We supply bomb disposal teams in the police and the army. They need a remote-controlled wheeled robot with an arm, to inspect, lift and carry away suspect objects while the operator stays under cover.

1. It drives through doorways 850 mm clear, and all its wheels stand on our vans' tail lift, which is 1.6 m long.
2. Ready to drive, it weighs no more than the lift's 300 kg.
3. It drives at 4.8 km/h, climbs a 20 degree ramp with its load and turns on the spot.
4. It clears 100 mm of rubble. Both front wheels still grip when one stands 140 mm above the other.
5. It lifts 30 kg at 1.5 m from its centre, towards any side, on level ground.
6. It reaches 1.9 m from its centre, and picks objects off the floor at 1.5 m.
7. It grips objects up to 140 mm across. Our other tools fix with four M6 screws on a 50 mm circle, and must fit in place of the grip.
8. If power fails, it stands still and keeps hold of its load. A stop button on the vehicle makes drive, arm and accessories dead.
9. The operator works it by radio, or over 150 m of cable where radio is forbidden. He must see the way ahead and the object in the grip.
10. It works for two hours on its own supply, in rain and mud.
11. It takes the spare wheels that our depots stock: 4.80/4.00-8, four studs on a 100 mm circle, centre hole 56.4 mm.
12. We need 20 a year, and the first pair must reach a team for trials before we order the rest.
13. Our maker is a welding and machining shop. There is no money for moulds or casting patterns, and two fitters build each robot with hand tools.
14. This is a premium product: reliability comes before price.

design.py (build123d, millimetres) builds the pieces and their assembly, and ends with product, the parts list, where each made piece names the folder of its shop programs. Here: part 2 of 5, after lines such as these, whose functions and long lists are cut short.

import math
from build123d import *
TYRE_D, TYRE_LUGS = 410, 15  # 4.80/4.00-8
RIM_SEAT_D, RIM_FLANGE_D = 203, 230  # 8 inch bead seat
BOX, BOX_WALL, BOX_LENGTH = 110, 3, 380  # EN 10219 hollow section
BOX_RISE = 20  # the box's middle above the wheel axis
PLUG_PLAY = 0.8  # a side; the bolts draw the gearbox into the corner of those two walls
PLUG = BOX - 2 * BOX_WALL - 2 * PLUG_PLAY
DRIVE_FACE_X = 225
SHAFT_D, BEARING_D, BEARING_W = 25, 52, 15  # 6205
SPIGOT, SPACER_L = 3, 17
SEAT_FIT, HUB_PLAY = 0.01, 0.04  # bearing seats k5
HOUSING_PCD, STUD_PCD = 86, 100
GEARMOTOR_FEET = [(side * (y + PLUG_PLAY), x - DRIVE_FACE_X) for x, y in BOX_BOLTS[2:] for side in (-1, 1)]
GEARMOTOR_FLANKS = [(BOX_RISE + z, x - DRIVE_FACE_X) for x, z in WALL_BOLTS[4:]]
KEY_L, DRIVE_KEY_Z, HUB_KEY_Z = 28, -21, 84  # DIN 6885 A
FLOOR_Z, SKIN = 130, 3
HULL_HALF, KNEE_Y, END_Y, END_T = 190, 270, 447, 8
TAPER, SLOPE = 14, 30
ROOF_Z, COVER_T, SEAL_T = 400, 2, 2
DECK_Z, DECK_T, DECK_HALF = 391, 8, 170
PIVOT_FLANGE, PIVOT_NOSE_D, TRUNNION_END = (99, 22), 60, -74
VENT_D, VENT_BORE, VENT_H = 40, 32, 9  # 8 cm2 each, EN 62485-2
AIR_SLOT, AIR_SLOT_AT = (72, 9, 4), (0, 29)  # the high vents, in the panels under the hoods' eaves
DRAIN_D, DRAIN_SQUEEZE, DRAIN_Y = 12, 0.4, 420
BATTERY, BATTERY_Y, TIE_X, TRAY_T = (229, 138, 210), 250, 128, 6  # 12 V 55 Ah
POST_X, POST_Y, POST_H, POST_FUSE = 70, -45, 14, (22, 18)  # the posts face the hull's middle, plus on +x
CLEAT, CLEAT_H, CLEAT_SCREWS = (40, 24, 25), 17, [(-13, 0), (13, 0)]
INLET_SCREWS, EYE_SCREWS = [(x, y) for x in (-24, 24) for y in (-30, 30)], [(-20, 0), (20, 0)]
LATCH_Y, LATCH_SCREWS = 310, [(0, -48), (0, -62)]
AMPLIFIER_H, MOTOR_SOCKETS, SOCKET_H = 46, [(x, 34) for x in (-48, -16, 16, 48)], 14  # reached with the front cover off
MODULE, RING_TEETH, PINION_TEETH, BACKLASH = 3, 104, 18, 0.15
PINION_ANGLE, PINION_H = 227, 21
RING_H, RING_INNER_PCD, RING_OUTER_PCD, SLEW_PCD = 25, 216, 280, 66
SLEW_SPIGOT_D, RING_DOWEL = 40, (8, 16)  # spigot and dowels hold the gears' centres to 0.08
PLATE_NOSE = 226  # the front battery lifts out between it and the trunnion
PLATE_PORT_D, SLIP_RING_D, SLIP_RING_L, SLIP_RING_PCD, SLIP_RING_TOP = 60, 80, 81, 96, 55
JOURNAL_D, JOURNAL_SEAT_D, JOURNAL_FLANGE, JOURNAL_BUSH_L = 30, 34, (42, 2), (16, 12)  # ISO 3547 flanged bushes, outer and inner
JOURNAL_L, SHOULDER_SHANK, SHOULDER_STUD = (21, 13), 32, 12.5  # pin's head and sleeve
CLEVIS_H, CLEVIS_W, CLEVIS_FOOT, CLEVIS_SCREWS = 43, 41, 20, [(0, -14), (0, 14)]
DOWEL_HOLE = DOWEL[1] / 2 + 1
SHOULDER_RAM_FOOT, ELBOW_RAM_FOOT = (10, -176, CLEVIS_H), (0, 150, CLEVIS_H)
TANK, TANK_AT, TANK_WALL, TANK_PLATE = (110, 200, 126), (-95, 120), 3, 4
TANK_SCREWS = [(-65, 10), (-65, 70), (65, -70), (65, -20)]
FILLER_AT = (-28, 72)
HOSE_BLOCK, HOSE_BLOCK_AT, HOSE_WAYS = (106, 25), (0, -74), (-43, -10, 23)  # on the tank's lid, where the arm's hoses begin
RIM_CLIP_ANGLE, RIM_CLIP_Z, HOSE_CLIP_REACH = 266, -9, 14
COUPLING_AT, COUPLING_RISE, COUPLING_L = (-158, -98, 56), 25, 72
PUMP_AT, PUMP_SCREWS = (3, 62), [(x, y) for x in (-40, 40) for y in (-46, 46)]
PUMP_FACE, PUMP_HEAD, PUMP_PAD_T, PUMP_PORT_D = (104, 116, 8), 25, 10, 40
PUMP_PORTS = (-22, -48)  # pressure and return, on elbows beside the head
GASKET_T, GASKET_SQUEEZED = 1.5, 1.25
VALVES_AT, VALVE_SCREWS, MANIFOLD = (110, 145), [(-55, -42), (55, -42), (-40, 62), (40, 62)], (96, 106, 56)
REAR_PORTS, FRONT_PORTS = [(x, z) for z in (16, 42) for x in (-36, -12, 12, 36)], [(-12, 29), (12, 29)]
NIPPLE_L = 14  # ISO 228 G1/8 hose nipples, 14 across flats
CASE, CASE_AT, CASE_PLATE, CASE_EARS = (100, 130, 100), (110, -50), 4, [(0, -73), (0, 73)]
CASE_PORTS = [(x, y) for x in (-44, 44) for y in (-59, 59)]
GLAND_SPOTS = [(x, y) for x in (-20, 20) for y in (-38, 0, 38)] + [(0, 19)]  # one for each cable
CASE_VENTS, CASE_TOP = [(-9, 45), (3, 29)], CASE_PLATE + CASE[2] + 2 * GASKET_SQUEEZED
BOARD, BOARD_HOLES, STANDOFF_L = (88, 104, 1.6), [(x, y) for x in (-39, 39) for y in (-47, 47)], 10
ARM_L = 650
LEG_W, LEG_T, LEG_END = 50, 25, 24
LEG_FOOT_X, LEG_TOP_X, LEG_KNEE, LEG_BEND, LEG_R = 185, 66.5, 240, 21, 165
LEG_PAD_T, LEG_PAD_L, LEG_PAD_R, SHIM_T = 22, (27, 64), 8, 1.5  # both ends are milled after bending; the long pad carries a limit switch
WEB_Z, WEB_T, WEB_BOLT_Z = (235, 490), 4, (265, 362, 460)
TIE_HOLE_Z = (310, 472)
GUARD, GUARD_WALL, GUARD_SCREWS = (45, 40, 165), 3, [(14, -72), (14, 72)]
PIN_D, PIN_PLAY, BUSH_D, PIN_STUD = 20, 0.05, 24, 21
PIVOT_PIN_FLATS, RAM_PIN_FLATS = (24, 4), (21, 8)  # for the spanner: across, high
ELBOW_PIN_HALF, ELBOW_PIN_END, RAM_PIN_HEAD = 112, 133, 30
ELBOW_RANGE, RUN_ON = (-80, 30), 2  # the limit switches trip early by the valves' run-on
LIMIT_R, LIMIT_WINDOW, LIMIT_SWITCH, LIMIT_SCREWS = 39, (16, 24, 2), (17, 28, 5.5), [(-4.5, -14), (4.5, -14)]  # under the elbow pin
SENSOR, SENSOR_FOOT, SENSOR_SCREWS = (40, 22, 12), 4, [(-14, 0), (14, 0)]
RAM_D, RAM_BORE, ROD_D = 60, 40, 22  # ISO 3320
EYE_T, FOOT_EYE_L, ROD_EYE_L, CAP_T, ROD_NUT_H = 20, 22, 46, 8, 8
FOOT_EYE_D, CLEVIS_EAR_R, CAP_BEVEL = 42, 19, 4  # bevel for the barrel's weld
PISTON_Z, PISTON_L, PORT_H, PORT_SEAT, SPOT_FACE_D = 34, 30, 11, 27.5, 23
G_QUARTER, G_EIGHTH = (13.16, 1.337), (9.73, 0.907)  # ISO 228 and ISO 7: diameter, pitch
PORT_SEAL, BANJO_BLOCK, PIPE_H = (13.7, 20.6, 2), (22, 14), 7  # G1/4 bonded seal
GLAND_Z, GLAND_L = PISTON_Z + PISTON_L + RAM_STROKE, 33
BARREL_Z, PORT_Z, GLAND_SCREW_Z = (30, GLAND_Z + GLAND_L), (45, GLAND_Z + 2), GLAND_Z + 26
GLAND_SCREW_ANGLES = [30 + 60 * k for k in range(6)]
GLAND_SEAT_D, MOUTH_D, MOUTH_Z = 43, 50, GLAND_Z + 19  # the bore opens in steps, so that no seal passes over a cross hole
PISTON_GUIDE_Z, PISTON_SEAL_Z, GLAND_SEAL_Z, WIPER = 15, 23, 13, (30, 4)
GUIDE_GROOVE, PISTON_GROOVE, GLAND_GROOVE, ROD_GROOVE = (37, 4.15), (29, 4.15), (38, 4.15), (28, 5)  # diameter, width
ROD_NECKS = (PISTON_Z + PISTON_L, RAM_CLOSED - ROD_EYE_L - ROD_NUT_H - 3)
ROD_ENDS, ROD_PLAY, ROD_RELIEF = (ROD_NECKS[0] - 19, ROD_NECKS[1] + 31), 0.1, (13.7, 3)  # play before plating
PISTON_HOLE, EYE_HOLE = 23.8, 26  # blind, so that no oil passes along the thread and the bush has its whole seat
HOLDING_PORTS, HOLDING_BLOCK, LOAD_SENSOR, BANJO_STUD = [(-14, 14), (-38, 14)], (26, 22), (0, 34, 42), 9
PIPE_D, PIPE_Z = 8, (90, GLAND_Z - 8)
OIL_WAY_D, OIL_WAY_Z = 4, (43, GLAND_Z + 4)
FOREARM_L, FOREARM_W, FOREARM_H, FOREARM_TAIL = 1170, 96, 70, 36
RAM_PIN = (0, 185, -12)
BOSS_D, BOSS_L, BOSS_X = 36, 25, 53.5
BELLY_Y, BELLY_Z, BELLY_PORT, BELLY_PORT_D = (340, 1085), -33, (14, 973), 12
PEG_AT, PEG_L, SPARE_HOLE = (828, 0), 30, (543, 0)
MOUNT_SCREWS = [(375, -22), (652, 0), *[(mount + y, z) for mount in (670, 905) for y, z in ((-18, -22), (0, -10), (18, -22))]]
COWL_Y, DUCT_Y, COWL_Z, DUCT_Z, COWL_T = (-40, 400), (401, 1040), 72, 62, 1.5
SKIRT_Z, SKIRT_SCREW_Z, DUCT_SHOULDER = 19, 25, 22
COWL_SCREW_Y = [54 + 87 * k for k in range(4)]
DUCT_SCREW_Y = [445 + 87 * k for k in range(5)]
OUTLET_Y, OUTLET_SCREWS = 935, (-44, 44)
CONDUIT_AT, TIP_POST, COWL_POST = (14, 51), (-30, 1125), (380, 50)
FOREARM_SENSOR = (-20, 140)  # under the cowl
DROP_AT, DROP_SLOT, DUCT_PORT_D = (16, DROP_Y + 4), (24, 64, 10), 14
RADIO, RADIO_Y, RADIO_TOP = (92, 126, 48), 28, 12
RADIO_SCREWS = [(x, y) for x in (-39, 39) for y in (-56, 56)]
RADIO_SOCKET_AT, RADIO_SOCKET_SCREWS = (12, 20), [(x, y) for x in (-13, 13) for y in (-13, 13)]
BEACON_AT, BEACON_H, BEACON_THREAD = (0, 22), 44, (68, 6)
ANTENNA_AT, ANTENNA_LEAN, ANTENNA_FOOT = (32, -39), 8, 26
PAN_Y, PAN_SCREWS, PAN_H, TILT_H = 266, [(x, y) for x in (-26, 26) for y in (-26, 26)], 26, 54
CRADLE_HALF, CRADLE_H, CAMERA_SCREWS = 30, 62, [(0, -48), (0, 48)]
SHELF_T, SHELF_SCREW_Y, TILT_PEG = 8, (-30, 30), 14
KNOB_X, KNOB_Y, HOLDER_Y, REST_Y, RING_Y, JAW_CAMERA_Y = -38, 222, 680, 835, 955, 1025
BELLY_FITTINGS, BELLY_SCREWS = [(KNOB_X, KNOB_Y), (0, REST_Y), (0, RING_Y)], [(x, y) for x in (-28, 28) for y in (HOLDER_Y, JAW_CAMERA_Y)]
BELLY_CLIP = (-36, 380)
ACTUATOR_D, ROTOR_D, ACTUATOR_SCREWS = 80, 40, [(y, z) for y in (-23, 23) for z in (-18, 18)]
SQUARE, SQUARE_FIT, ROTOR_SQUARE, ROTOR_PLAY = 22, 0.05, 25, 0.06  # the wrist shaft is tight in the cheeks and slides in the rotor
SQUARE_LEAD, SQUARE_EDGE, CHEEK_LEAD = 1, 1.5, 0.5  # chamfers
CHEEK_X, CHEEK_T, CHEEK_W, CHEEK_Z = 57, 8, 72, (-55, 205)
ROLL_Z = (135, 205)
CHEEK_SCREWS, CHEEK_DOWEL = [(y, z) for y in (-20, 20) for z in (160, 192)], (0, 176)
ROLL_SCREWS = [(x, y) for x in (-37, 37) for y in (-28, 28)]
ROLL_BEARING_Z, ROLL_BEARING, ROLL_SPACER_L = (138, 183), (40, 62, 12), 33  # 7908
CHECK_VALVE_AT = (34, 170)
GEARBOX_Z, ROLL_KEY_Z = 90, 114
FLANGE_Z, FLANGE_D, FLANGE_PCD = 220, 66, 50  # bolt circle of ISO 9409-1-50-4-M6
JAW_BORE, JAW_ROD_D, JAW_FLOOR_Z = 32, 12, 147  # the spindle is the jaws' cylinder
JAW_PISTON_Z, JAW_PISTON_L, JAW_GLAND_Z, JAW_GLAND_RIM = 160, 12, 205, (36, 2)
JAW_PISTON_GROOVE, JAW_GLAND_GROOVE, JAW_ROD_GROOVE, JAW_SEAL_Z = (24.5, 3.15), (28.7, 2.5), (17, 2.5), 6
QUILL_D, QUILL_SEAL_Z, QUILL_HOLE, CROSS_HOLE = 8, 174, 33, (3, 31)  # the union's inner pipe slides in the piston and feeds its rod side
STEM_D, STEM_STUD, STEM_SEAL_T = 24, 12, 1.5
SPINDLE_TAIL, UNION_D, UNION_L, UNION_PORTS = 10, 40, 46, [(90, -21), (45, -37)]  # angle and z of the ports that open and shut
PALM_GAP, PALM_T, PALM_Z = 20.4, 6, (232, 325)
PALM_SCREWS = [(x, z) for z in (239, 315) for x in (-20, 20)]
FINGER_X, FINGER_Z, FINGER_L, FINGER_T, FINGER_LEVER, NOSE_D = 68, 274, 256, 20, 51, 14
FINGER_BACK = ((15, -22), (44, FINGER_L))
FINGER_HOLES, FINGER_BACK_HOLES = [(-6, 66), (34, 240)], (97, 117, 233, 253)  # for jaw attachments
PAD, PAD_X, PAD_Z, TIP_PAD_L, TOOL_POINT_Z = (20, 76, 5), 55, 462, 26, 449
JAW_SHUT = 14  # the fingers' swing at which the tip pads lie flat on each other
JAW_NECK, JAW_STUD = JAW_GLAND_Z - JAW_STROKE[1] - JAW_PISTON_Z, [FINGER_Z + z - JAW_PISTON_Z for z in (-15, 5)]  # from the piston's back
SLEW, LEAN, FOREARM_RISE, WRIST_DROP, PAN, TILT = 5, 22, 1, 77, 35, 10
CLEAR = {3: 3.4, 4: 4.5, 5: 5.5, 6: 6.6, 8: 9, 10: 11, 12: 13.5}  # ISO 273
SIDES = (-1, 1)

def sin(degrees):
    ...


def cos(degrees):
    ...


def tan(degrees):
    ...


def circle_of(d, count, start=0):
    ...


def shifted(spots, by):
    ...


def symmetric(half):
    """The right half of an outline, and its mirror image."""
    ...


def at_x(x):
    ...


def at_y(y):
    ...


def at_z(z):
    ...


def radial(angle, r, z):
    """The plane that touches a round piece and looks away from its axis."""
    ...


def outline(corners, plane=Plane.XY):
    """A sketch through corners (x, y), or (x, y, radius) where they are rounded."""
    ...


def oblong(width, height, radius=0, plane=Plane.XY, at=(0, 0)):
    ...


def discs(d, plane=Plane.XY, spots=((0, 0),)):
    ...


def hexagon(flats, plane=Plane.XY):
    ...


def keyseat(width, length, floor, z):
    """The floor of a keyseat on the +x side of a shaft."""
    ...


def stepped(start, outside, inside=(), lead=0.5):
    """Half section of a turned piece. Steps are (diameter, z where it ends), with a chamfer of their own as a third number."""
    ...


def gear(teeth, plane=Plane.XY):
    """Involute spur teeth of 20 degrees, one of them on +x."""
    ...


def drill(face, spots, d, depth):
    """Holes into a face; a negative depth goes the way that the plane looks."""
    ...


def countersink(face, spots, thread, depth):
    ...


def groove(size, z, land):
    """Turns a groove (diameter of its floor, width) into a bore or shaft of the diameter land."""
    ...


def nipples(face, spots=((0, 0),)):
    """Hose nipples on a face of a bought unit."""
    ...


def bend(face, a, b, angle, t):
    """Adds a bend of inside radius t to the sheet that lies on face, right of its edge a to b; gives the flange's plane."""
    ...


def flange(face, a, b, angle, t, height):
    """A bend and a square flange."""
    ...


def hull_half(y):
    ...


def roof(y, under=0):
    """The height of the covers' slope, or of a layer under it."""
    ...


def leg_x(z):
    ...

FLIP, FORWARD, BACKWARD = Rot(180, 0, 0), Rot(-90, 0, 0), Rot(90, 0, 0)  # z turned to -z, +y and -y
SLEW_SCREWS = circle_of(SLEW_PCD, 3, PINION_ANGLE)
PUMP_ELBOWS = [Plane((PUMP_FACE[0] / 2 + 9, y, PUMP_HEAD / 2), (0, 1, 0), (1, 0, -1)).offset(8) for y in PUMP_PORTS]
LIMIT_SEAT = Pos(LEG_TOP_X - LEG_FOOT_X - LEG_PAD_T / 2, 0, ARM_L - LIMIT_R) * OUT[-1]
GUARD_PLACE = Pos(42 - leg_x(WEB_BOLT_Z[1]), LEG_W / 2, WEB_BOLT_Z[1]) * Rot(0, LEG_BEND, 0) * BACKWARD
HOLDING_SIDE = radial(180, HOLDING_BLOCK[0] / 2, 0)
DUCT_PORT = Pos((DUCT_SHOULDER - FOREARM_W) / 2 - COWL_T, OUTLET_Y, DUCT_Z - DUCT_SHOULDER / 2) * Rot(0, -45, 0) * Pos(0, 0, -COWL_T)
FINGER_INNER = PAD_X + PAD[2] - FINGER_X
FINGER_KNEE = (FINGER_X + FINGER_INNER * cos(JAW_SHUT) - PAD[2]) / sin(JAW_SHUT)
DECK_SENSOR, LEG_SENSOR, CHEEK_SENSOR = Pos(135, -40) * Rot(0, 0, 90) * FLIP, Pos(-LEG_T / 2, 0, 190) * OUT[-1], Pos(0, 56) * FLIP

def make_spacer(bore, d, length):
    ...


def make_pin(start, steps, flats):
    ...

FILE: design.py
def make_headed_pin(grip, head, flats):
    return make_pin(-grip - PIN_STUD, [(16, -grip, 1.2), (PIN_D - PIN_PLAY, 0), (*head, 1)], flats)


def make_shoulder_pin():  # its head and its sleeve clamp the leg, and are the journals
    face = LEG_PAD_T / 2
    neck = face - SHOULDER_SHANK
    return make_pin(neck - SHOULDER_STUD, [(16, neck, 1), (PIN_D - PIN_PLAY, face), (JOURNAL_D - PIN_PLAY, face + JOURNAL_L[0], 1)], PIVOT_PIN_FLATS)


def make_shoulder_sleeve():
    return make_spacer(PIN_D, JOURNAL_D - PIN_PLAY, JOURNAL_L[1])


def make_pivot_pin():
    return make_headed_pin(CLEVIS_W, (28, 4), PIVOT_PIN_FLATS)


def make_ram_pin():
    return make_headed_pin(2 * BOSS_X + 0.2, (24, RAM_PIN_HEAD), RAM_PIN_FLATS)


def make_tank_base():
    left, right, back, front = -TANK[0] / 2 - 20, TANK[0] / 2 + 4, -TANK[1] / 2 - 4, PLATE_NOSE - TANK_AT[1]
    with BuildPart() as base:
        extrude(outline([(-right, back, 8), (right, back, 8), (right + 14, back + 26, 6), (right + 14, -10, 6), (right, 4, 6), (right, front, 8),
                         (left, front, 12), (left, -10, 6), (-right, -26, 6)]), TANK_PLATE)
        drill(at_z(TANK_PLATE), TANK_SCREWS, CLEAR[6], TANK_PLATE)
    return base.part


def make_tank_shell():
    width, length, height = TANK
    with BuildPart() as shell:
        with BuildSketch():
            RectangleRounded(width, length, 2 * TANK_WALL)
            RectangleRounded(width - 2 * TANK_WALL, length - 2 * TANK_WALL, TANK_WALL, mode=Mode.SUBTRACT)
        extrude(amount=height)
        drill(at_y(-length / 2), [PUMP_AT], PUMP_PORT_D, TANK_WALL)
    return shell.part


def make_pump_flange(t, hole):
    with BuildPart() as plate:
        extrude(oblong(*PUMP_FACE), t)
        Hole(PUMP_PORT_D / 2 + 5)
        drill(at_z(t), PUMP_SCREWS, hole, t)
    return plate.part


def make_pump_pad():  # seal-welded round its bore and its rim; the tank's wall shuts its tapped holes
    return make_pump_flange(PUMP_PAD_T, 6)


def make_pump_gasket():
    return make_pump_flange(GASKET_T, CLEAR[6])


def make_tank_lid():
    with BuildPart() as lid:
        extrude(oblong(*TANK[:2], 2 * TANK_WALL), TANK_PLATE)
        drill(at_z(TANK_PLATE), [FILLER_AT], 16, TANK_PLATE)
    return lid.part


def make_hose_manifold():
    length, square = HOSE_BLOCK
    with BuildPart() as manifold:
        extrude(oblong(square, square, plane=Plane.YZ), length / 2, both=True)
        drill(at_y(-square / 2), [(x, 0) for x in HOSE_WAYS], G_EIGHTH[0], square)  # ISO 7 Rp1/8
    return manifold.part


def make_case_wall():
    width, length, height = CASE
    with BuildPart() as wall:
        with BuildSketch():
            RectangleRounded(width, length, 6)
            add(outline(symmetric([(38, -62, 2), (38, -53, 4), (47, -53, 2), (47, 53, 2), (38, 53, 4), (38, 62, 2)])), mode=Mode.SUBTRACT)
            with Locations(*CASE_PORTS):
                Circle(3.3 / 2, mode=Mode.SUBTRACT)
        extrude(amount=height)
        drill(at_z(height), CASE_PORTS, 4, 11)
        drill(Plane.XY, CASE_PORTS, 4, -11)
        drill(at_y(-length / 2), CASE_VENTS, 10, 3)  # M10 x 1
    return wall.part


def make_case_gasket():
    with BuildPart() as gasket:
        extrude(oblong(*CASE[:2], 6), GASKET_T)
        extrude(outline(symmetric([(38, -60, 2), (38, -53, 4), (45, -53, 2), (45, 53, 2), (38, 53, 4), (38, 60, 2)])), GASKET_T, mode=Mode.SUBTRACT)
        drill(at_z(GASKET_T), CASE_PORTS, CLEAR[4], GASKET_T)
    return gasket.part


def make_case_base():
    with BuildPart() as base:
        extrude(oblong(CASE[0], CASE[1] + 36, 12), CASE_PLATE)
        drill(at_z(CASE_PLATE), CASE_EARS, CLEAR[6], CASE_PLATE)
        drill(at_z(CASE_PLATE), BOARD_HOLES, 4.2, CASE_PLATE)
        countersink(FLIP, CASE_PORTS, 4, CASE_PLATE)
    return base.part


def make_case_lid():
    with BuildPart() as lid:
        extrude(oblong(*CASE[:2], 6), CASE_PLATE)
        drill(at_z(CASE_PLATE), CASE_PORTS, CLEAR[4], CASE_PLATE)
        drill(at_z(CASE_PLATE), GLAND_SPOTS, 16, CASE_PLATE)  # EN 60423 M16 x 1.5
    return lid.part


def make_controller_board():
    with BuildPart() as board:
        extrude(oblong(*BOARD[:2], 3), BOARD[2])
        drill(at_z(BOARD[2]), BOARD_HOLES, 3.2, BOARD[2])
    return board.part


# Lower arm and rams


def leg_pads():
    """The milled faces of a leg: x, z of the pin, the side that it looks to, its length from the pin."""
    short, long = LEG_PAD_L
    return [(x + side * LEG_PAD_T / 2, z, side, length)
            for x, z, lengths in ((0, 0, (short, short)), (LEG_TOP_X - LEG_FOOT_X, ARM_L, (long, short))) for side, length in zip(SIDES, lengths)]


def make_leg():
    crank = LEG_FOOT_X - LEG_TOP_X
    with BuildPart() as leg:
        with BuildLine(Plane.XZ):
            FilletPolyline((0, -LEG_END), (0, LEG_KNEE), (-crank, LEG_KNEE + crank / tan(LEG_BEND)), (-crank, ARM_L + LEG_END), radius=LEG_R)
        with BuildSketch(at_z(-LEG_END)):
            RectangleRounded(LEG_T, LEG_W, 3)
        sweep()
        with BuildSketch(Plane.YZ):  # the foot swings in its lug
            Rectangle(2 * LEG_W, LEG_W, align=(Align.CENTER, Align.MAX))
            Circle(LEG_W / 2, mode=Mode.SUBTRACT)
        extrude(amount=LEG_T, both=True, mode=Mode.SUBTRACT)
        for x, z, side, length in leg_pads():
            extrude(oblong(3 * LEG_PAD_R, 2 * (length + LEG_PAD_R), LEG_PAD_R, Plane.XZ, (x + side * 1.5 * LEG_PAD_R, z)), LEG_W, both=True, mode=Mode.SUBTRACT)
        drill(at_x(LEG_T / 2), [(0, 0)], PIN_D, LEG_T)
        drill(at_x(LEG_T / 2 - crank), [(0, ARM_L)], PIN_D, LEG_T)
        drill(at_y(-LEG_W / 2), [(leg_x(z) - LEG_FOOT_X, z) for z in WEB_BOLT_Z], CLEAR[8], LEG_W)
        drill(LIMIT_SEAT, LIMIT_SCREWS, 3, 9)
        drill(LEG_SENSOR, SENSOR_SCREWS, 4, 11)
        for z in TIE_HOLE_Z:
            drill(Pos(leg_x(z) - LEG_FOOT_X, 0, z) * Rot(0, 90 - LEG_BEND, 0) * Pos(0, 0, LEG_T / 2), [(0, 0)], 5, LEG_T)
    return leg.part


def make_web():
    low, top = WEB_Z
    with BuildPart() as web:
        half = [(leg_x(low) + 12, low, 3), (leg_x(low) + 12, LEG_KNEE + 5), (leg_x(top) + 13, top, 3), (34, top, 20), (0, top - 52, 12)]
        extrude(outline(symmetric(half), at_y(LEG_W / 2 + WEB_T)), WEB_T)
        drill(at_y(LEG_W / 2), [(side * leg_x(z), z) for side in SIDES for z in WEB_BOLT_Z], CLEAR[8], WEB_T)
        drill(GUARD_PLACE, GUARD_SCREWS, CLEAR[5], WEB_T)
    return web.part


def make_hose_guard():
    width, height, length = GUARD
    with BuildPart() as guard:
        inner = width / 2 - GUARD_WALL
        extrude(outline(symmetric([(width / 2, 0), (width / 2, height), (inner, height), (inner, GUARD_WALL)]), Plane.YZ), length / 2, both=True)
        drill(at_z(GUARD_WALL), [(y, x) for x, y in GUARD_SCREWS], CLEAR[5], GUARD_WALL)
    return guard.part


def make_guard_spacer():
    return make_tube(6, 10, GUARD[1] - GUARD_WALL)


def make_elbow_pin():
    with BuildPart() as pin:
        revolve(stepped(-ELBOW_PIN_END, [(16, -ELBOW_PIN_HALF, 1), (PIN_D - PIN_PLAY, ELBOW_PIN_HALF), (16, ELBOW_PIN_END, 1)]), Axis.Z)
    return pin.part


def make_elbow_sleeve():
    return make_spacer(PIN_D + 0.5, 28, ELBOW_PIN_HALF - LEG_TOP_X - LEG_PAD_T / 2)


def make_eye_spacer(offset=0):
    return make_spacer(PIN_D + 0.5, 28, BOSS_X - BOSS_L - LEG_T / 2 - 0.3 + offset)


def make_long_eye_spacer():
    return make_eye_spacer(SHOULDER_RAM_FOOT[0])


def make_short_eye_spacer():
    return make_eye_spacer(-SHOULDER_RAM_FOOT[0])


def barrel_bore():
    """The barrel's inside (r, z) from its mouth to its foot; the cones lead the seals in."""
    foot, mouth = BARREL_Z
    return [(MOUTH_D / 2 + 0.5, mouth), (MOUTH_D / 2, mouth - 0.5), (MOUTH_D / 2, MOUTH_Z), (GLAND_SEAT_D / 2 + 1, MOUTH_Z), (GLAND_SEAT_D / 2, MOUTH_Z - 3),
            (GLAND_SEAT_D / 2, GLAND_Z + 1), (RAM_BORE / 2, GLAND_Z - 3), (RAM_BORE / 2, foot + 1), (RAM_BORE / 2 + 1, foot)]


def make_ram_barrel():
    with BuildPart() as barrel:
        revolve(outline([*[(RAM_D / 2, z) for z in BARREL_Z], *barrel_bore()], Plane.XZ), Axis.Z)
        drill(at_x(PORT_SEAT), [(0, z) for z in PORT_Z], SPOT_FACE_D, -3)
        drill(at_x(PORT_SEAT), [(0, z) for z in OIL_WAY_Z], OIL_WAY_D, 10)
        for angle in GLAND_SCREW_ANGLES:
            drill(radial(angle, RAM_D / 2, GLAND_SCREW_Z), [(0, 0)], 6.2, 7)
    return barrel.part


def make_ram_cap_blank():
    ball, face = FOOT_EYE_D / 2, FOOT_EYE_L + CAP_T
    with BuildPart() as cap:
        with BuildSketch(Plane.XZ):
            with BuildLine():
                CenterArc((0, 0), ball, -90, 90)
                Polyline((ball, 0), (ball, FOOT_EYE_L), (RAM_D / 2 - 1, FOOT_EYE_L), (RAM_D / 2, FOOT_EYE_L + 1), (RAM_D / 2, face - CAP_BEVEL),
                         (RAM_D / 2 - CAP_BEVEL, face), (0, face), (0, -ball))
            make_face()
        revolve(axis=Axis.Z)
        revolve(stepped(FOOT_EYE_L, [(RAM_BORE - 0.3, PISTON_Z)]), Axis.Z)
    return cap.part


def make_ram_cap():  # in one piece with its eye
    with BuildPart() as cap:
        add(make_ram_cap_blank())
        for side in SIDES:
            extrude(oblong(EYE_T, RAM_D, plane=at_z(FOOT_EYE_L), at=(side * EYE_T, 0)), -RAM_D, mode=Mode.SUBTRACT)
        drill(at_x(EYE_T / 2), [(0, 0)], BUSH_D, EYE_T)
    return cap.part


def make_port_boss():
    return make_spacer(G_QUARTER[0], SPOT_FACE_D - 1, PORT_H)  # ISO 228 G1/4


def make_feed_pipe():
    return make_tube(PIPE_D - 3, PIPE_D, PIPE_Z[1] - PIPE_Z[0])


def make_piston():
    with BuildPart() as piston:
        revolve(stepped(0, [(30, 10), (RAM_BORE - 0.4, PISTON_L)]), Axis.Z)
        drill(at_z(PISTON_L), [(0, 0)], 16, PISTON_HOLE)
        groove(GUIDE_GROOVE, PISTON_GUIDE_Z, RAM_BORE)
        groove(PISTON_GROOVE, PISTON_SEAL_Z, RAM_BORE)  # ISO 7425-1
    return piston.part


def make_ram_gland():
    head = GLAND_L + WIPER[1]
    with BuildPart() as gland:
        revolve(stepped(0, [(34, 8), (GLAND_SEAT_D - 0.1, MOUTH_Z - GLAND_Z + 0.3), (MOUTH_D - 0.1, GLAND_L), (RAM_D, head)], [(ROD_D, GLAND_L), (WIPER[0], head)]), Axis.Z)
        groove(GLAND_GROOVE, GLAND_SEAL_Z, GLAND_SEAT_D)
        groove(ROD_GROOVE, GLAND_SEAL_Z, ROD_D)  # ISO 5597
        for angle in GLAND_SCREW_ANGLES:
            drill(radial(angle, MOUTH_D / 2, GLAND_SCREW_Z - GLAND_Z), [(0, 0)], 6, 10.5)
    return gland.part


def make_ram_rod():
    d, width = ROD_RELIEF
    with BuildPart() as rod:
        revolve(stepped(ROD_ENDS[0], [(16, ROD_NECKS[0], 1), (ROD_D - ROD_PLAY, ROD_NECKS[1]), (16, ROD_ENDS[1], 1)]), Axis.Z)
        for side, neck in zip(SIDES, ROD_NECKS):
            revolve(oblong(2, width, plane=Plane.XZ, at=(d / 2 + 1, neck + side * width / 2)), Axis.Z, mode=Mode.SUBTRACT)
    return rod.part


def make_rod_eye():
    with BuildPart() as eye:
        with BuildSketch(at_z(-LEG_T / 2)) as shape:
            Circle(19)
            Rectangle(26, ROD_EYE_L, align=(Align.CENTER, Align.MAX))
            fillet(shape.vertices().filter_by_position(Axis.Y, -18, -8), 10)
        extrude(amount=LEG_T)
        Hole(BUSH_D / 2)
        drill(at_y(-ROD_EYE_L), [(0, 0)], 16, EYE_HOLE)  # M16 x 1.5
    return eye.part


# Forearm


def make_forearm_channel():
    top, half, low = at_z(FOREARM_H / 2 - SKIN), FOREARM_W / 2 - 2 * SKIN, -FOREARM_H / 2
    edge, front, nose = FOREARM_H / 2 - 2 * SKIN, FOREARM_L - 28, FOREARM_L + 35
    wall = at_x(FOREARM_W / 2)
    with BuildPart() as channel:
        extrude(outline([(0, -FOREARM_TAIL), (half, -FOREARM_TAIL), (half, front), (0, front)], top), SKIN)
        bend(top, (half, front), (half, -FOREARM_TAIL), -90, SKIN)
        side = [(-FOREARM_TAIL, edge), (-FOREARM_TAIL, -44, 8), (215, -52, 20), (300, low, 40), (nose, low, 14), (nose, edge - 2, 14), (front, edge - 2), (front, edge)]
        extrude(outline(side, wall), -SKIN)
        drill(wall, [(0, 0), RAM_PIN[1:]], BOSS_D - 3.7, SKIN)
        drill(wall, [(FOREARM_L, 0)], ROTOR_D + 2, SKIN)
        drill(wall, shifted(ACTUATOR_SCREWS, (FOREARM_L, 0)), CLEAR[6], SKIN)
        drill(wall, [(y, SKIRT_SCREW_Z) for y in COWL_SCREW_Y + DUCT_SCREW_Y + [OUTLET_Y + y for y in OUTLET_SCREWS]], 3, SKIN)
        mirror(about=Plane.YZ)
        for side, end in zip(SIDES, ELBOW_RANGE):  # each limit switch loses the wall at its end of the elbow's range
            turned = Plane(Rot(-90 - LEAN - FOREARM_RISE - end + side * RUN_ON, 0, 0) * at_x(side * FOREARM_W / 2).location)
            extrude(oblong(*LIMIT_WINDOW, turned, (LIMIT_R, -side * LIMIT_WINDOW[1] / 2)), -side * SKIN, mode=Mode.SUBTRACT)
        extrude(oblong(*DROP_SLOT, top, DROP_AT), SKIN, mode=Mode.SUBTRACT)
        drill(top, [TIP_POST], CLEAR[6], -SKIN)
        drill(top, shifted(SENSOR_SCREWS, FOREARM_SENSOR), 4, -SKIN)
        drill(at_x(-FOREARM_W / 2), [PEG_AT, SPARE_HOLE], CLEAR[6], -SKIN)
        drill(at_x(-FOREARM_W / 2), MOUNT_SCREWS, CLEAR[5], -SKIN)
    return channel.part


def make_belly_plate():
    (back, front), half, beside_ram = BELLY_Y, FOREARM_W / 2 - SKIN - 0.05, -RAM_D / 2 - 2
    tongue = [(-half, KNOB_Y - 15, 2), (KNOB_X + 12, KNOB_Y - 15, 6), (KNOB_X + 12, KNOB_Y + 15, 2), (beside_ram, KNOB_Y + 15, 2), (beside_ram, back, 6)]
    with BuildPart() as belly:
        extrude(outline([*tongue, (half, back, 2), (half, front, 2), (-half, front, 2)]), SKIN)
        drill(at_z(SKIN), BELLY_FITTINGS, CLEAR[6], SKIN)
        drill(at_z(SKIN), [*BELLY_SCREWS, BELLY_CLIP], CLEAR[5], SKIN)
        drill(at_z(SKIN), [BELLY_PORT], BELLY_PORT_D, SKIN)
    return belly.part


def make_accessory_peg():
    return make_spacer(CLEAR[6], 15, PEG_L)

def make_pivot_boss():
    with BuildPart() as boss:
        revolve(stepped(0, [(BOSS_D - 4, BOSS_L - BOSS_X + FOREARM_W / 2), (BOSS_D, BOSS_L)], [(BUSH_D, BOSS_L)]), Axis.Z)
    return boss.part


def make_cowl():
    t, top = COWL_T, at_z(COWL_Z - COWL_T)
    half, back, front, drop = FOREARM_W / 2 - t, COWL_Y[0] + 2 * t, COWL_Y[1] - 2 * t, COWL_Z - 2 * t - SKIRT_Z
    with BuildPart() as cowl:
        extrude(outline([(0, back), (half - 2, back), (half, back + 2), (half, front - 2), (half - 2, front), (0, front)], top), t)
        skirt, run = bend(top, (half, front - 2), (half, back + 2), -90, t), front - back - 4
        extrude(outline([(0, 0), (run, 0), (run + 2 + 2 * t, 0.5), (run + 2 + 2 * t, drop), (0, drop)], skirt), t)  # it laps the tail's edge
        tail = bend(top, (half - 2, back), (0, back), -90, t)
        extrude(outline([(0, 0), (half - 2, 0), (half - 2, drop), (-1.8 - t, drop), (-1.8 - t, 0.5)], tail), t)
        flange(top, (0, front), (half - 2, front), -90, t, 12)
        drill(at_x(FOREARM_W / 2 + t), [(y, SKIRT_SCREW_Z) for y in COWL_SCREW_Y], CLEAR[3] + 0.6, t)
        mirror(about=Plane.YZ)
        drill(at_y(COWL_Y[0]), [CONDUIT_AT], 20.5, t)
        drill(at_x(-FOREARM_W / 2), [COWL_POST], CLEAR[6], t)
        drill(at_z(COWL_Z), shifted(RADIO_SCREWS, (0, RADIO_Y)), CLEAR[6], t)
        drill(at_z(COWL_Z), [(0, RADIO_Y + 14)], 24, t)  # cable way
        drill(at_z(COWL_Z), shifted(PAN_SCREWS, (0, PAN_Y)) + shifted(circle_of(44, 2), (0, RADIO_Y + 14)), CLEAR[4], t)
    return cowl.part


def make_duct_cover():
    t, top = COWL_T, at_z(DUCT_Z - COWL_T)
    setback, shoulder = 2 * t * tan(22.5), DUCT_SHOULDER
    half, length = FOREARM_W / 2 + t - shoulder - setback, DUCT_Y[1] - DUCT_Y[0]
    with BuildPart() as cover:
        extrude(oblong(half, length, plane=top, at=(half / 2, sum(DUCT_Y) / 2)), t)
        slope = flange(top, (half, DUCT_Y[1]), (half, DUCT_Y[0]), -45, t, shoulder / cos(45) - 2 * setback)
        run = shoulder / cos(45) - 2 * setback
        flange(slope, (0, run), (length, run), -45, t, DUCT_Z - shoulder - setback - SKIRT_Z)
        drill(at_x(FOREARM_W / 2 + t), [(y, SKIRT_SCREW_Z) for y in DUCT_SCREW_Y + [OUTLET_Y + y for y in OUTLET_SCREWS]], CLEAR[3] + 0.6, t)
        mirror(about=Plane.YZ)
        drill(DUCT_PORT, [(0, 0)], DUCT_PORT_D, -t)  # behind the outlet box
    return cover.part


def make_radio_housing():
    width, length, height = RADIO
    with BuildPart() as housing:
        extrude(oblong(width, length, 5), height)
        extrude(outline(symmetric([(26, -59, 8), (40, -45, 8), (40, 45, 8), (26, 59, 8)])), height - RADIO_TOP, mode=Mode.SUBTRACT)
        drill(at_z(height), RADIO_SCREWS, CLEAR[6], height)
        drill(at_z(height), [BEACON_AT], 16, RADIO_TOP)
        drill(at_z(height), [ANTENNA_AT], 12, RADIO_TOP)
        drill(at_x(-width / 2), [RADIO_SOCKET_AT], 16.5, -6)
        drill(at_x(-width / 2), shifted(RADIO_SOCKET_SCREWS, RADIO_SOCKET_AT), 3, -6)
    return housing.part


def make_camera_shelf():
    with BuildPart() as shelf:
        extrude(outline(symmetric([(CRADLE_HALF, -78, 4), (CRADLE_HALF, 62, 4)])), SHELF_T)
        drill(at_z(SHELF_T), CAMERA_SCREWS, CLEAR[4], SHELF_T)
        for side in SIDES:
            drill(at_x(side * CRADLE_HALF), [(y, SHELF_T / 2) for y in SHELF_SCREW_Y], 3, side * 9)
    return shelf.part


def make_camera_cheek():
    with BuildPart() as cheek:
        extrude(outline(symmetric([(20, -22, 16), (42, CRADLE_H - 16, 4), (42, CRADLE_H, 2)])), COVER_T)
        Hole(CLEAR[8] / 2)
        drill(at_z(COVER_T), [(0, TILT_PEG)], CLEAR[4], COVER_T)
        drill(at_z(COVER_T), [(y, CRADLE_H - SHELF_T / 2) for y in SHELF_SCREW_Y], CLEAR[3], COVER_T)
    return cheek.part


# Wrist and gripper


def make_wrist_shaft():
    half, body, end = CHEEK_X + CHEEK_T - 0.2, ROTOR_SQUARE - ROTOR_PLAY, SQUARE + SQUARE_FIT
    with BuildPart() as shaft:
        extrude(oblong(body, body), CHEEK_X, both=True)
        chamfer(shaft.edges().filter_by(Axis.Z), SQUARE_EDGE)
        extrude(oblong(end, end, 1.5), half, both=True)
        levels = shaft.edges().group_by(Axis.Z)
        chamfer(levels[0] + levels[-1], SQUARE_LEAD)
        for side in SIDES:
            drill(at_z(side * half), [(0, 0)], 8, side * 21)
    return shaft.part


def make_wrist_spacer():
    return make_spacer(33.5, ROTOR_D, CHEEK_X - FOREARM_W / 2 + SKIN - 0.2)


def make_wrist_cap():
    with BuildPart() as cap:
        revolve(stepped(0, [(46, 3), (28, 4)], [(CLEAR[8], 4)]), Axis.Z)
    return cap.part


def make_cheek():
    with BuildPart() as cheek:
        extrude(outline(symmetric([(CHEEK_W / 2, CHEEK_Z[0], 8), (CHEEK_W / 2, CHEEK_Z[1], 5)])), CHEEK_T)
        extrude(oblong(SQUARE, SQUARE), CHEEK_T, mode=Mode.SUBTRACT)
        chamfer(cheek.faces().sort_by(Axis.Z)[0].inner_wires()[0].edges(), CHEEK_LEAD)
        countersink(at_z(CHEEK_T), CHEEK_SCREWS, 6, CHEEK_T)
        drill(at_z(CHEEK_T), [CHEEK_DOWEL], 8, CHEEK_T)
        drill(CHEEK_SENSOR, SENSOR_SCREWS, 4, CHEEK_T)
    return cheek.part


def make_roll_housing():
    back, front = ROLL_Z
    with BuildPart() as housing:
        extrude(oblong(2 * CHEEK_X, CHEEK_W, 2, at_z(back)), front - back)
        drill(at_z(back), [(0, 0)], ROLL_BEARING[1], back - ROLL_BEARING_Z[1] - ROLL_BEARING[2])
        drill(at_z(front), [(0, 0)], 55, 10)  # seal seat
        drill(at_z(back), ROLL_SCREWS, 5, -13)
        drill(at_y(CHEEK_W / 2), [CHECK_VALVE_AT], 10, -12)
        for side in SIDES:
            drill(at_x(side * CHEEK_X), CHEEK_SCREWS, 6, side * 15)
            drill(at_x(side * CHEEK_X), [CHEEK_DOWEL], 8, side * 9)
    return housing.part


def make_spindle():
    shoulder = ROLL_BEARING_Z[1] + ROLL_BEARING[2]
    with BuildPart() as spindle:
        outside = [(30, GEARBOX_Z + 3, 1), (30, ROLL_BEARING_Z[0] + 1), (ROLL_BEARING[0] + SEAT_FIT, shoulder), (45, ROLL_Z[1] + 2), (FLANGE_D, FLANGE_Z)]
        inside = [(16, GEARBOX_Z - SPINDLE_TAIL + STEM_STUD + 4, 0), (14.5, JAW_FLOOR_Z, 0), (JAW_BORE, FLANGE_Z - JAW_GLAND_RIM[1], 1), (JAW_GLAND_RIM[0], FLANGE_Z)]
        revolve(stepped(GEARBOX_Z - SPINDLE_TAIL, outside, inside), Axis.Z)
        extrude(keyseat(8, KEY_L, 11, ROLL_KEY_Z), 6, mode=Mode.SUBTRACT)
        drill(at_z(FLANGE_Z), circle_of(FLANGE_PCD, 4, 45), 6, 10.5)
        drill(at_z(FLANGE_Z), circle_of(FLANGE_PCD, 1, 90), 5, 7)
    return spindle.part


def make_jaw_piston():
    shoulder, end = JAW_STUD
    with BuildPart() as piston:
        revolve(stepped(0, [(JAW_BORE - 0.15, JAW_PISTON_L), (16, JAW_NECK), (JAW_ROD_D - ROD_PLAY, shoulder, 1), (8, end, 0.8)]), Axis.Z)
        groove(JAW_PISTON_GROOVE, JAW_SEAL_Z, JAW_BORE)  # ISO 7425-1
        groove((6.4, 2), shoulder + 1, 8)  # thread relief
        drill(Plane.XY, [(0, 0)], QUILL_D, -QUILL_HOLE)
        chamfer(piston.edges().group_by(Axis.Z)[0].sort_by(SortBy.LENGTH)[0], 0.5)
        drill(radial(0, 8, CROSS_HOLE[1]), [(0, 0)], CROSS_HOLE[0], 8)
    return piston.part


def make_jaw_gland():  # the palm base holds it in
    length = FLANGE_Z - JAW_GLAND_Z
    with BuildPart() as gland:
        revolve(stepped(0, [(JAW_BORE - 0.08, length - JAW_GLAND_RIM[1]), (JAW_GLAND_RIM[0] - 0.2, length, 0.3)], [(JAW_ROD_D, length)]), Axis.Z)
        groove(JAW_GLAND_GROOVE, JAW_SEAL_Z, JAW_BORE)
        groove(JAW_ROD_GROOVE, JAW_SEAL_Z, JAW_ROD_D)  # ISO 7425-2
    return gland.part


def make_spindle_sleeve():
    return make_spacer(ROLL_BEARING[0] + 0.2, 46, ROLL_SPACER_L)


def make_roll_spacer():
    return make_spacer(56, ROLL_BEARING[1] - 0.2, ROLL_SPACER_L)


def make_palm_base():
    thick = PALM_Z[0] - FLANGE_Z
    with BuildPart() as base:
        extrude(discs(FLANGE_D), thick)
        extrude(oblong(56, PALM_GAP, plane=at_z(thick)), 14)
        Hole(13 / 2)
        drill(at_z(thick), circle_of(FLANGE_PCD, 4, 45), CLEAR[6], thick)
        drill(at_z(thick), circle_of(FLANGE_PCD, 4, 45), 11, 7)
        drill(at_z(thick), circle_of(FLANGE_PCD, 1, 90), 5, thick)
        drill(at_y(-PALM_GAP / 2), shifted(PALM_SCREWS[:2], (0, -FLANGE_Z)), 6, PALM_GAP)
    return base.part


def make_palm_plate():
    back, front = PALM_Z
    with BuildPart() as plate:
        extrude(outline(symmetric([(46, back, 6), (FINGER_X + 14, FINGER_Z - 14, 12), (FINGER_X + 10, front, 4)])), PALM_T)
        drill(at_z(PALM_T), [(side * FINGER_X, FINGER_Z) for side in SIDES], 12, PALM_T)
        drill(at_z(PALM_T), PALM_SCREWS, CLEAR[6], PALM_T)
    return plate.part


def make_palm_bridge():
    with BuildPart() as bridge:
        extrude(oblong(56, 20, 2), PALM_GAP / 2, both=True)
        drill(at_z(PALM_GAP / 2), [(x, 0) for x, _ in PALM_SCREWS[2:]], 6, PALM_GAP)
    return bridge.part


def make_crosshead():
    with BuildPart() as crosshead:
        with BuildSketch(at_z(-FINGER_T / 2)):
            RectangleRounded(46, 30, 2)
            with Locations((-24, 0), (24, 0)):
                SlotOverall(32, NOSE_D + 0.1, mode=Mode.SUBTRACT)
        extrude(amount=FINGER_T)
        drill(at_y(-15), [(0, 0)], 8, 30)
    return crosshead.part


def make_finger():
    heel, tip = FINGER_BACK
    inner = [(FINGER_INNER + (FINGER_L - FINGER_KNEE) * tan(JAW_SHUT), FINGER_L, 2), (FINGER_INNER, FINGER_KNEE), (FINGER_INNER, 130, 20), (-22, 60, 20), (-22, 6, 8)]
    along = Vector(tip) - Vector(heel)
    with BuildPart() as finger:
        with BuildSketch(at_z(-FINGER_T / 2)) as shape:
            add(outline([(*heel, 16), (*tip, 3), *inner, (-FINGER_LEVER, 3.5), (-FINGER_LEVER, -3.5), (-38, -5, 8), (-12, -22, 10)]))
            with Locations((-FINGER_LEVER, 0)):
                Circle(NOSE_D / 2)
            fillet(shape.vertices().filter_by_position(Axis.X, 4 - FINGER_LEVER, 7 - FINGER_LEVER), 3.5)
        extrude(amount=FINGER_T)
        Hole(16 / 2)
        drill(at_z(FINGER_T / 2), FINGER_HOLES, 5, FINGER_T)
        drill(Plane(heel, along, along.cross(Axis.Z.direction)), [(s, 0) for s in FINGER_BACK_HOLES], 5, 6)
    return finger.part


def make_finger_pin():
    grip = PALM_GAP + 2 * PALM_T
    with BuildPart() as pin:
        revolve(stepped(-grip - 4, [(11.96, 0), (18, 3)]), Axis.Z)
        revolve(oblong(3, 1.3, plane=Plane.XZ, at=(6.5, -grip - 0.75)), Axis.Z, mode=Mode.SUBTRACT)  # DIN 6799 groove
        drill(at_z(3), [(0, 0)], 6, 9)  # for the extractor
    return pin.part


def make_jaw_pad(length=PAD[1]):
    with BuildPart() as pad:
        extrude(oblong(PAD[0], length, 2), PAD[2])
    return pad.part


def make_tip_pad():
    return make_jaw_pad(TIP_PAD_L)


# Bought units


def make_tyre():
    seat, crown, pitch = RIM_SEAT_D / 2, TYRE_D / 2, 360 / TYRE_LUGS
    with BuildPart() as lug:
        extrude(outline([(-8, -3), (3, -10), (40, 34), (50, 58), (35, 58), (27, 39)], at_x(146)), 70)
        extrude(discs(TYRE_D, Plane((0, 0, 0), (-1, 0, 0), (0, sin(50), -cos(50)))), 40, both=True, mode=Mode.INTERSECT)
    liner = [(116, 31), (132, 50), (150, 55), (166, 49), (176, 36), (183, 14)]
    with BuildPart() as tyre:
        with BuildSketch(Plane.XZ):
            with BuildLine():
                Polyline((115, 40), (seat, 40), (seat, -40), (115, -40))
                Polyline((178, -47), (186, -28), (crown - 15, -12), (crown - 15, 12), (186, 28), (178, 47))
                for side in SIDES:
                    ThreePointArc((115, side * 40), (150, side * 61), (178, side * 47))
            make_face()
        revolve(axis=Axis.Z)
        rows = (lug.part, lug.part.mirror(Plane.XY))
        add([rows[k % 2].rotate(Axis.Z, 90 + k * pitch / 2) for k in range(2 * TYRE_LUGS)], clean=False)
        revolve(outline([(seat - 1, 31), *liner, *[(r, -z) for r, z in reversed(liner)], (seat - 1, -31)], Plane.XZ), Axis.Z, mode=Mode.SUBTRACT)
    return tyre.part


def make_rim():
    seat, lip = RIM_SEAT_D / 2, RIM_FLANGE_D / 2
    half = [(28.2, 2), (64, 2), (68, 4), (72, 2), (86, 2, 4), (86, 15, 4), (seat - 2, 25, 3), (seat - 2, 42, 3), (lip - 3, 42), (lip - 2, 48), (lip, 48), (lip, 43), (lip - 2, 40), (seat, 40), (seat, 24), (88, 14)]
    with BuildPart() as rim:
        revolve(outline(half + [(p[0], -p[1], *p[2:]) for p in reversed(half)], Plane.XZ), Axis.Z)
        drill(at_z(2), circle_of(STUD_PCD, 4, 45), 10.5, 4)
        extrude(discs(8, Plane((0, 93, 19), z_dir=(0, -1, 1))), 28)  # valve
    return rim.part


def make_wheel_gearmotor():
    middle, step = (0, BOX_RISE + PLUG_PLAY), BOX_LENGTH / 2 - DRIVE_FACE_X
    with BuildPart() as unit:
        extrude(oblong(PLUG, PLUG, 6, at=middle), -120)
        extrude(discs(110), step + 1)
        for angle in (-10, 190):
            extrude(discs(5, radial(angle, 54, -19), circle_of(20, 2, 90)), 2.5)  # screw heads
        extrude(discs(100, at_z(-120), [middle]), -65)  # motor
        extrude(discs(80, at_z(-185), [middle]), -20)  # brake
        extrude(discs(22, at_z(-205), [middle]), -16)  # swivel outlet of its flying lead
        extrude(discs(BEARING_D - 0.1), SPIGOT)
        drill(at_z(SPIGOT), [(0, 0)], 45, SPIGOT)
        drill(Plane.XY, [(0, 0)], 36, 45)
        drill(Plane.XY, circle_of(HOUSING_PCD, 4, 45), 8, 16)
        drill(at_y(middle[1] + PLUG / 2), GEARMOTOR_FEET, 10, -20)
        for side in SIDES:
            drill(at_x(side * PLUG / 2), GEARMOTOR_FLANKS, 8, side * 14)
    return unit.part


def make_keyed_sleeve(bore, d, length, key, floor):
    with BuildPart() as sleeve:
        extrude(discs(d), length)
        Hole(bore / 2)
        extrude(oblong(floor, key, at=(floor / 2, 0)), length, mode=Mode.SUBTRACT)
    return sleeve.part


def make_slew_gearmotor():
    with BuildPart() as unit:
        extrude(discs(82), -80)
        revolve(stepped(-1, [(SLEW_SPIGOT_D - 0.05, DECK_T - 1)]), Axis.Z)
        extrude(discs(46, at_y(-36), [(40, -45)]), -86)  # worm
        extrude(discs(66, at_y(50), [(40, -45)]), -130)  # motor
        extrude(discs(40, at_z(-80)), -20)  # multi-turn encoder
        drill(at_z(DECK_T), [(0, 0)], 24.1, 60)
        drill(Plane.XY, SLEW_SCREWS, 6, 15)
    return unit.part


def make_slew_output():
    with BuildPart() as shaft:
        revolve(stepped(-61, [(24, 0), (17.96, PINION_H - 4.3)]), Axis.Z)
        extrude(oblong(6, 17, plane=at_x(5.5), at=(0, 8.9)), 6, mode=Mode.SUBTRACT)
        drill(at_z(PINION_H - 4.3), [(0, 0)], 8, 18)
    return shaft.part


def make_ring_inner():
    with BuildPart() as ring:
        revolve(outline([(95, 0), (125, 0), (125, 8), (129, 12), (125, 16), (125, RING_H - 3), (95, RING_H - 3)], Plane.XZ), Axis.Z)
        drill(Plane.XY, circle_of(RING_INNER_PCD, 12, 15), 10, 3 - RING_H)
        drill(Plane.XY, circle_of(RING_INNER_PCD, 2), RING_DOWEL[0], -DOWEL_HOLE)
    return ring.part


def make_ring_outer():
    with BuildPart() as ring:
        extrude(gear(RING_TEETH, at_z(3)), RING_H - 5)
        extrude(discs(300, at_z(3)), RING_H - 3)
        revolve(outline([(0, 0), (125.1, 0), (125.1, 8), (129.1, 12), (125.1, 16), (125.1, RING_H), (0, RING_H)], Plane.XZ), Axis.Z, mode=Mode.SUBTRACT)
        drill(at_z(RING_H), circle_of(RING_OUTER_PCD, 12, 15), 10, RING_H)
    return ring.part


def make_slip_ring_stator():
    with BuildPart() as stator:
        revolve(stepped(-SLIP_RING_L, [(SLIP_RING_D, 0), (110, 5)]), Axis.Z)
        drill(at_z(5), [(0, 0)], PLATE_PORT_D - 4.9, SLIP_RING_L)
        drill(at_z(5), circle_of(SLIP_RING_PCD, 4, 45), CLEAR[5], 5)
    return stator.part


def make_slip_ring_rotor():  # the turret's rubber sleeve seals on its neck and turns it
    with BuildPart() as rotor:
        revolve(stepped(5.1 - SLIP_RING_L, [(PLATE_PORT_D - 5, SLIP_RING_TOP, 1)]), Axis.Z)
    return rotor.part


def make_battery():
    with BuildPart() as battery:
        extrude(oblong(*BATTERY[:2], 6), BATTERY[2])
        extrude(discs(18, at_z(BATTERY[2]), [(side * POST_X, POST_Y) for side in SIDES]), POST_H)
        drill(at_z(BATTERY[2] + POST_H), [(POST_X, POST_Y)], 6, 12)
    return battery.part


def make_terminal_fuse():
    across, height = POST_FUSE
    with BuildPart() as fuse:
        extrude(oblong(across, across, 3), height)
        extrude(discs(6), -9)
    return fuse.part


def make_cable_cleat():
    length, width, height = CLEAT
    with BuildPart() as cleat:
        extrude(oblong(length, width, 3), height)
        drill(at_y(-width / 2), [(0, CLEAT_H)], 10, width)
        drill(at_z(height), CLEAT_SCREWS, CLEAR[5], height)
    return cleat.part


def make_drain_valve():
    with BuildPart() as valve:
        add(make_grommet(DRAIN_D + DRAIN_SQUEEZE, SKIN))
        extrude(outline(symmetric([(0.6, -9), (5, -2)]), Plane.XZ), 5, both=True)
        extrude(outline(symmetric([(0, -8), (3, -2)]), Plane.XZ), 3.5, both=True, mode=Mode.SUBTRACT)
    return valve.part


def make_vent_gauze():
    with BuildPart() as gauze:
        extrude(oblong(AIR_SLOT[0] + 8, AIR_SLOT[1] + 6), -0.5)
    return gauze.part


def make_footed_box(ears, length, height, bosses=()):
    with BuildPart() as unit:
        extrude(oblong(2 * ears + 14, length, 4), 5)
        extrude(oblong(2 * ears - 16, length, 4), height)
        drill(at_z(5), circle_of(2 * ears, 2), CLEAR[6], 5)
        if bosses:
            extrude(discs(20, at_z(height), bosses), SOCKET_H)  # sockets, or a knob
    return unit.part


def make_hull_vent():
    with BuildPart() as vent:
        revolve(stepped(-15, [(VENT_D, 0), (54, VENT_H, 1)]), Axis.Z)
        drill(at_z(VENT_H - 1.5), [(0, 0)], VENT_BORE, 30)
        for angle in range(0, 360, 45):
            extrude(oblong(17, 6, 1, radial(angle, 0, 4.5)), 30, mode=Mode.SUBTRACT)  # the gauze behind the windows is left undrawn
    return vent.part


def make_case_vent():
    with BuildPart() as vent:
        revolve(stepped(-5, [(10, 0), (14, 2.5)]), Axis.Z)
        extrude(hexagon(6, at_z(2.5)), -4, mode=Mode.SUBTRACT)
    return vent.part


def make_tilt_sensor():
    length, width, height = SENSOR
    with BuildPart() as sensor:
        extrude(oblong(length, width, 4), SENSOR_FOOT)
        extrude(oblong(18, width, 2), height)
        drill(at_z(SENSOR_FOOT), SENSOR_SCREWS, CLEAR[4], SENSOR_FOOT)
    return sensor.part


def make_limit_switch():  # its sensing face lies on the origin
    width, length, height = LIMIT_SWITCH
    with BuildPart() as switch:
        extrude(oblong(width, length, 2, at=(0, 6 - length / 2)), height)
        countersink(at_z(height), LIMIT_SCREWS, 3, height)
    return switch.part


def make_grease_nipple():
    with BuildPart() as nipple:
        revolve(stepped(-5.5, [(6, 0), (4.5, 6), (6.5, 10, 1)]), Axis.Z)
        extrude(hexagon(7), 3)
    return nipple.part


def make_v_ring():
    bore = PIVOT_NOSE_D / 2 - 0.8  # stretched on
    with BuildPart() as ring:
        revolve(outline([(bore, -5), (35, -5), (35, -0.5), (32, 0), (36, 3.3), (34.5, 3.3), (bore, 0)], Plane.XZ), Axis.Z)
    return ring.part


def make_rod_seal():
    inner, outer, lip, heel = ROD_D / 2, ROD_GROOVE[0] / 2, -2, ROD_GROOVE[1] / 2
    with BuildPart() as seal:
        revolve(outline([(inner - 0.45, lip), (inner + 0.7, lip), ((inner + outer) / 2, 0), (outer - 0.7, lip), (outer + 0.35, lip), (outer, heel), (inner, heel)], Plane.XZ), Axis.Z)
    return seal.part


def make_slide_ring(bore, d, width):
    with BuildPart() as ring:
        revolve(oblong((d - bore) / 2, width, plane=Plane.XZ, at=((d + bore) / 4, 0)), Axis.Z)
    return ring.part


def make_cover_seal():  # 3 mm foam strip, as the latches squeeze it to 2
    def layer(under):
        return [(DECK_HALF + 2, ROOF_Z - under), (KNEE_Y - under * tan(SLOPE / 2), ROOF_Z - under, 6 - under), (END_Y, roof(END_Y, under))]

    def rim(inset):
        return symmetric([(hull_half(y) - inset, y) for y in (DECK_HALF + 1 + inset, KNEE_Y, END_Y - inset)])

    with BuildPart() as seal:
        extrude(outline(layer(COVER_T) + layer(COVER_T + SEAL_T)[::-1], Plane.YZ), HULL_HALF + 1, both=True)
        extrude(outline(rim(0)), ROOF_Z, mode=Mode.INTERSECT)
        extrude(outline(rim(9)), ROOF_Z, mode=Mode.SUBTRACT)
    return seal.part


def make_latch():
    rise = math.tan(math.asin(sin(SLOPE) * sin(TAPER)))
    with BuildPart() as latch:
        side = [(-70, 0), (-38, 0), (-38, 6), (-6 * rise, 6), (10 * rise, -10), (8, -10, 2), (8, 14, 5), (-40, 16, 3), (-42, 4), (-70, 4)]
        extrude(outline(side, Plane.YZ), 11, both=True)
        extrude(oblong(12, 22, 2, at_z(11), (0, -16)), 6, mode=Mode.SUBTRACT)
        drill(at_z(4), LATCH_SCREWS, CLEAR[3], 4)
    return latch.part


def make_flanged_unit(flange, screws, nose, tail):
    """A socket, lamp or camera for a panel: flange (width, height), nose and tail (diameter, length)."""
    with BuildPart() as unit:
        extrude(oblong(*flange, 3), 3)
        revolve(stepped(-tail[1], [(tail[0], 0), (nose[0], nose[1], 1.5)]), Axis.Z)
        drill(at_z(nose[1]), [(0, 0)], nose[0] - 7, 1.5)
        drill(at_z(3), screws, CLEAR[3], 3)
    return unit.part


def make_charging_inlet():
    with BuildPart() as inlet:
        add(make_flanged_unit((63, 72), INLET_SCREWS, (28, 20), (22, 20)))
        extrude(outline([(-32, 3), (-16, 3), (-16, 21), (-21, 21, 2)], Plane.YZ), 20, both=True)  # rain hood
    return inlet.part


def make_key_switch():
    with BuildPart() as switch:
        revolve(stepped(-24, [(20, -12), (22, 0), (28, 6, 1.5), (16, 9)]), Axis.Z)
        extrude(oblong(22, 16, 5, Plane.XZ, (0, 15)), 1.2, both=True)  # key
    return switch.part


def make_stop_switch():
    with BuildPart() as switch:
        revolve(outline([(0, -36), (10, -36), (10, -12), (11, -12), (11, 0), (15, 0), (15, 10), (9, 10), (9, 18), (20, 18), (20, 31, 8), (0, 33)], Plane.XZ), Axis.Z)
    return switch.part


def make_buffer(d, height, screw=6):
    with BuildPart() as buffer:
        revolve(stepped(-8, [(screw, 0), (d, height, 0)]), Axis.Z)
    return buffer.part


def make_terminal_post():
    with BuildPart() as post:
        revolve(stepped(-8, [(6, 0), (20, 16, 3)]), Axis.Z)
    return post.part


def make_power_pack():
    with BuildPart() as pack:
        extrude(oblong(*PUMP_FACE), PUMP_HEAD)
        revolve(outline([(0, PUMP_HEAD), (52, PUMP_HEAD), (52, 149), (54, 149), (54, 193, 8), (0, 193)], Plane.XZ), Axis.Z)
        extrude(discs(PUMP_PORT_D - 2), -80)  # pump and strainer
        extrude(oblong(44, 22, 4, at_z(33), (0, 58)), 44)  # relay and speed controller
        extrude(discs(8, at_z(193), circle_of(76, 2, 20)), 3)  # tie bolts
        extrude(discs(16, at_x(PUMP_FACE[0] / 2 - 6), [(y, PUMP_HEAD / 2) for y in PUMP_PORTS]), 22)
        for elbow in PUMP_ELBOWS:
            nipples(elbow)
        drill(at_z(PUMP_HEAD), PUMP_SCREWS, CLEAR[6], PUMP_HEAD)
    return pack.part


def make_valve_bank():
    width, length, height = MANIFOLD
    with BuildPart() as bank:
        extrude(outline(symmetric([(62, -length / 2, 4), (62, -30, 4), (width / 2, -20), (width / 2, 70, 4)])), 4)
        extrude(oblong(width, length, 2), height)
        for k in range(4):
            y = 26 * k - 39
            extrude(oblong(40, 24, 2, at_z(height), (0, y)), 36)
            extrude(discs(23, Plane.YZ, [(y, 74)]), 47, both=True)
        nipples(at_y(-length / 2), REAR_PORTS)
        nipples(radial(90, length / 2, 0), FRONT_PORTS)
        drill(at_z(4), VALVE_SCREWS, CLEAR[6], 4)
    return bank.part


def make_filler_cap():
    with BuildPart() as cap:
        revolve(stepped(-8, [(16, 0), (32, 10, 2)]), Axis.Z)
    return cap.part


def make_banjo(back, front, socket, width, height):
    """A block for a hollow G1/4 bolt, with a socket for the feed pipe at its front or back."""
    with BuildPart() as banjo:
        extrude(oblong(width, front - back, 4, at=(0, (front + back) / 2)), height)
        Hole(13.3 / 2)
        groove((17, 7), PIPE_H, 13.3)
        drill(at_y(socket), [(0, PIPE_H)], PIPE_D, math.copysign(20, socket))
    return banjo.part


def make_banjo_bolt(block):
    grip = block + 2 * PORT_SEAL[2]
    cross = PIPE_H - block - PORT_SEAL[2]
    with BuildPart() as bolt:
        extrude(hexagon(19), 5)
        extrude(discs(G_QUARTER[0]), -grip - BANJO_STUD)
        drill(at_z(cross + 3), [(0, 0)], 7, grip + BANJO_STUD)
        drill(at_y(-7), [(0, cross)], OIL_WAY_D, 14)
    return bolt.part


def make_pipe_banjo():
    socket = PIPE_Z[1] - PORT_Z[1]
    with BuildPart() as banjo:
        add(make_banjo(-22, 11, socket, *BANJO_BLOCK))
        drill(at_y(socket), [(0, PIPE_H)], 5, -socket)
    return banjo.part


def make_holding_valve():
    with BuildPart() as valve:
        add(make_banjo(-11, 58, PIPE_Z[0] - PORT_Z[0], *HOLDING_BLOCK))
        nipples(HOLDING_SIDE, HOLDING_PORTS)
        extrude(discs(14, at_z(LOAD_SENSOR[2]), shifted(circle_of(18, 2, 90), LOAD_SENSOR)), -20)  # a pressure sensor for each chamber
        extrude(oblong(10, 18, plane=at_z(LOAD_SENSOR[2]), at=LOAD_SENSOR[:2]), -8)  # their common plug
    return valve.part


def make_hose_coupling():
    with BuildPart() as coupling:
        extrude(discs(11), COUPLING_L)
        for z in (12, 30, 48):
            extrude(hexagon(14, at_z(z)), 12)
        Hole(1.5)
    return coupling.part


def make_hose_nipple():
    with BuildPart() as nipple:
        revolve(stepped(-8, [(G_EIGHTH[0], NIPPLE_L)]), Axis.Z)
        extrude(hexagon(14, at_z(1)), 5)
        Hole(4 / 2)
    return nipple.part


def make_hose_clip():
    with BuildPart() as clip:
        with BuildSketch(Plane.YZ):
            add(outline([(-6, 0), (HOSE_CLIP_REACH, 0), (HOSE_CLIP_REACH, 2), (-6, 2)]))
            with Locations((HOSE_CLIP_REACH, 5)):
                Circle(5)
                Circle(3, mode=Mode.SUBTRACT)
        extrude(amount=6, both=True)
        Hole(CLEAR[5] / 2)
    return clip.part


def make_conduit_clip():
    with BuildPart() as clip:
        with BuildSketch(Plane.XZ):
            Rectangle(28, 1.5, align=(Align.CENTER, Align.MIN))
            with Locations((-27, 4)):
                Circle(14)
                Circle(12, mode=Mode.SUBTRACT)
        extrude(amount=10, both=True)
        drill(at_z(1.5), [(0, 0)], CLEAR[8], 1.5)
    return clip.part
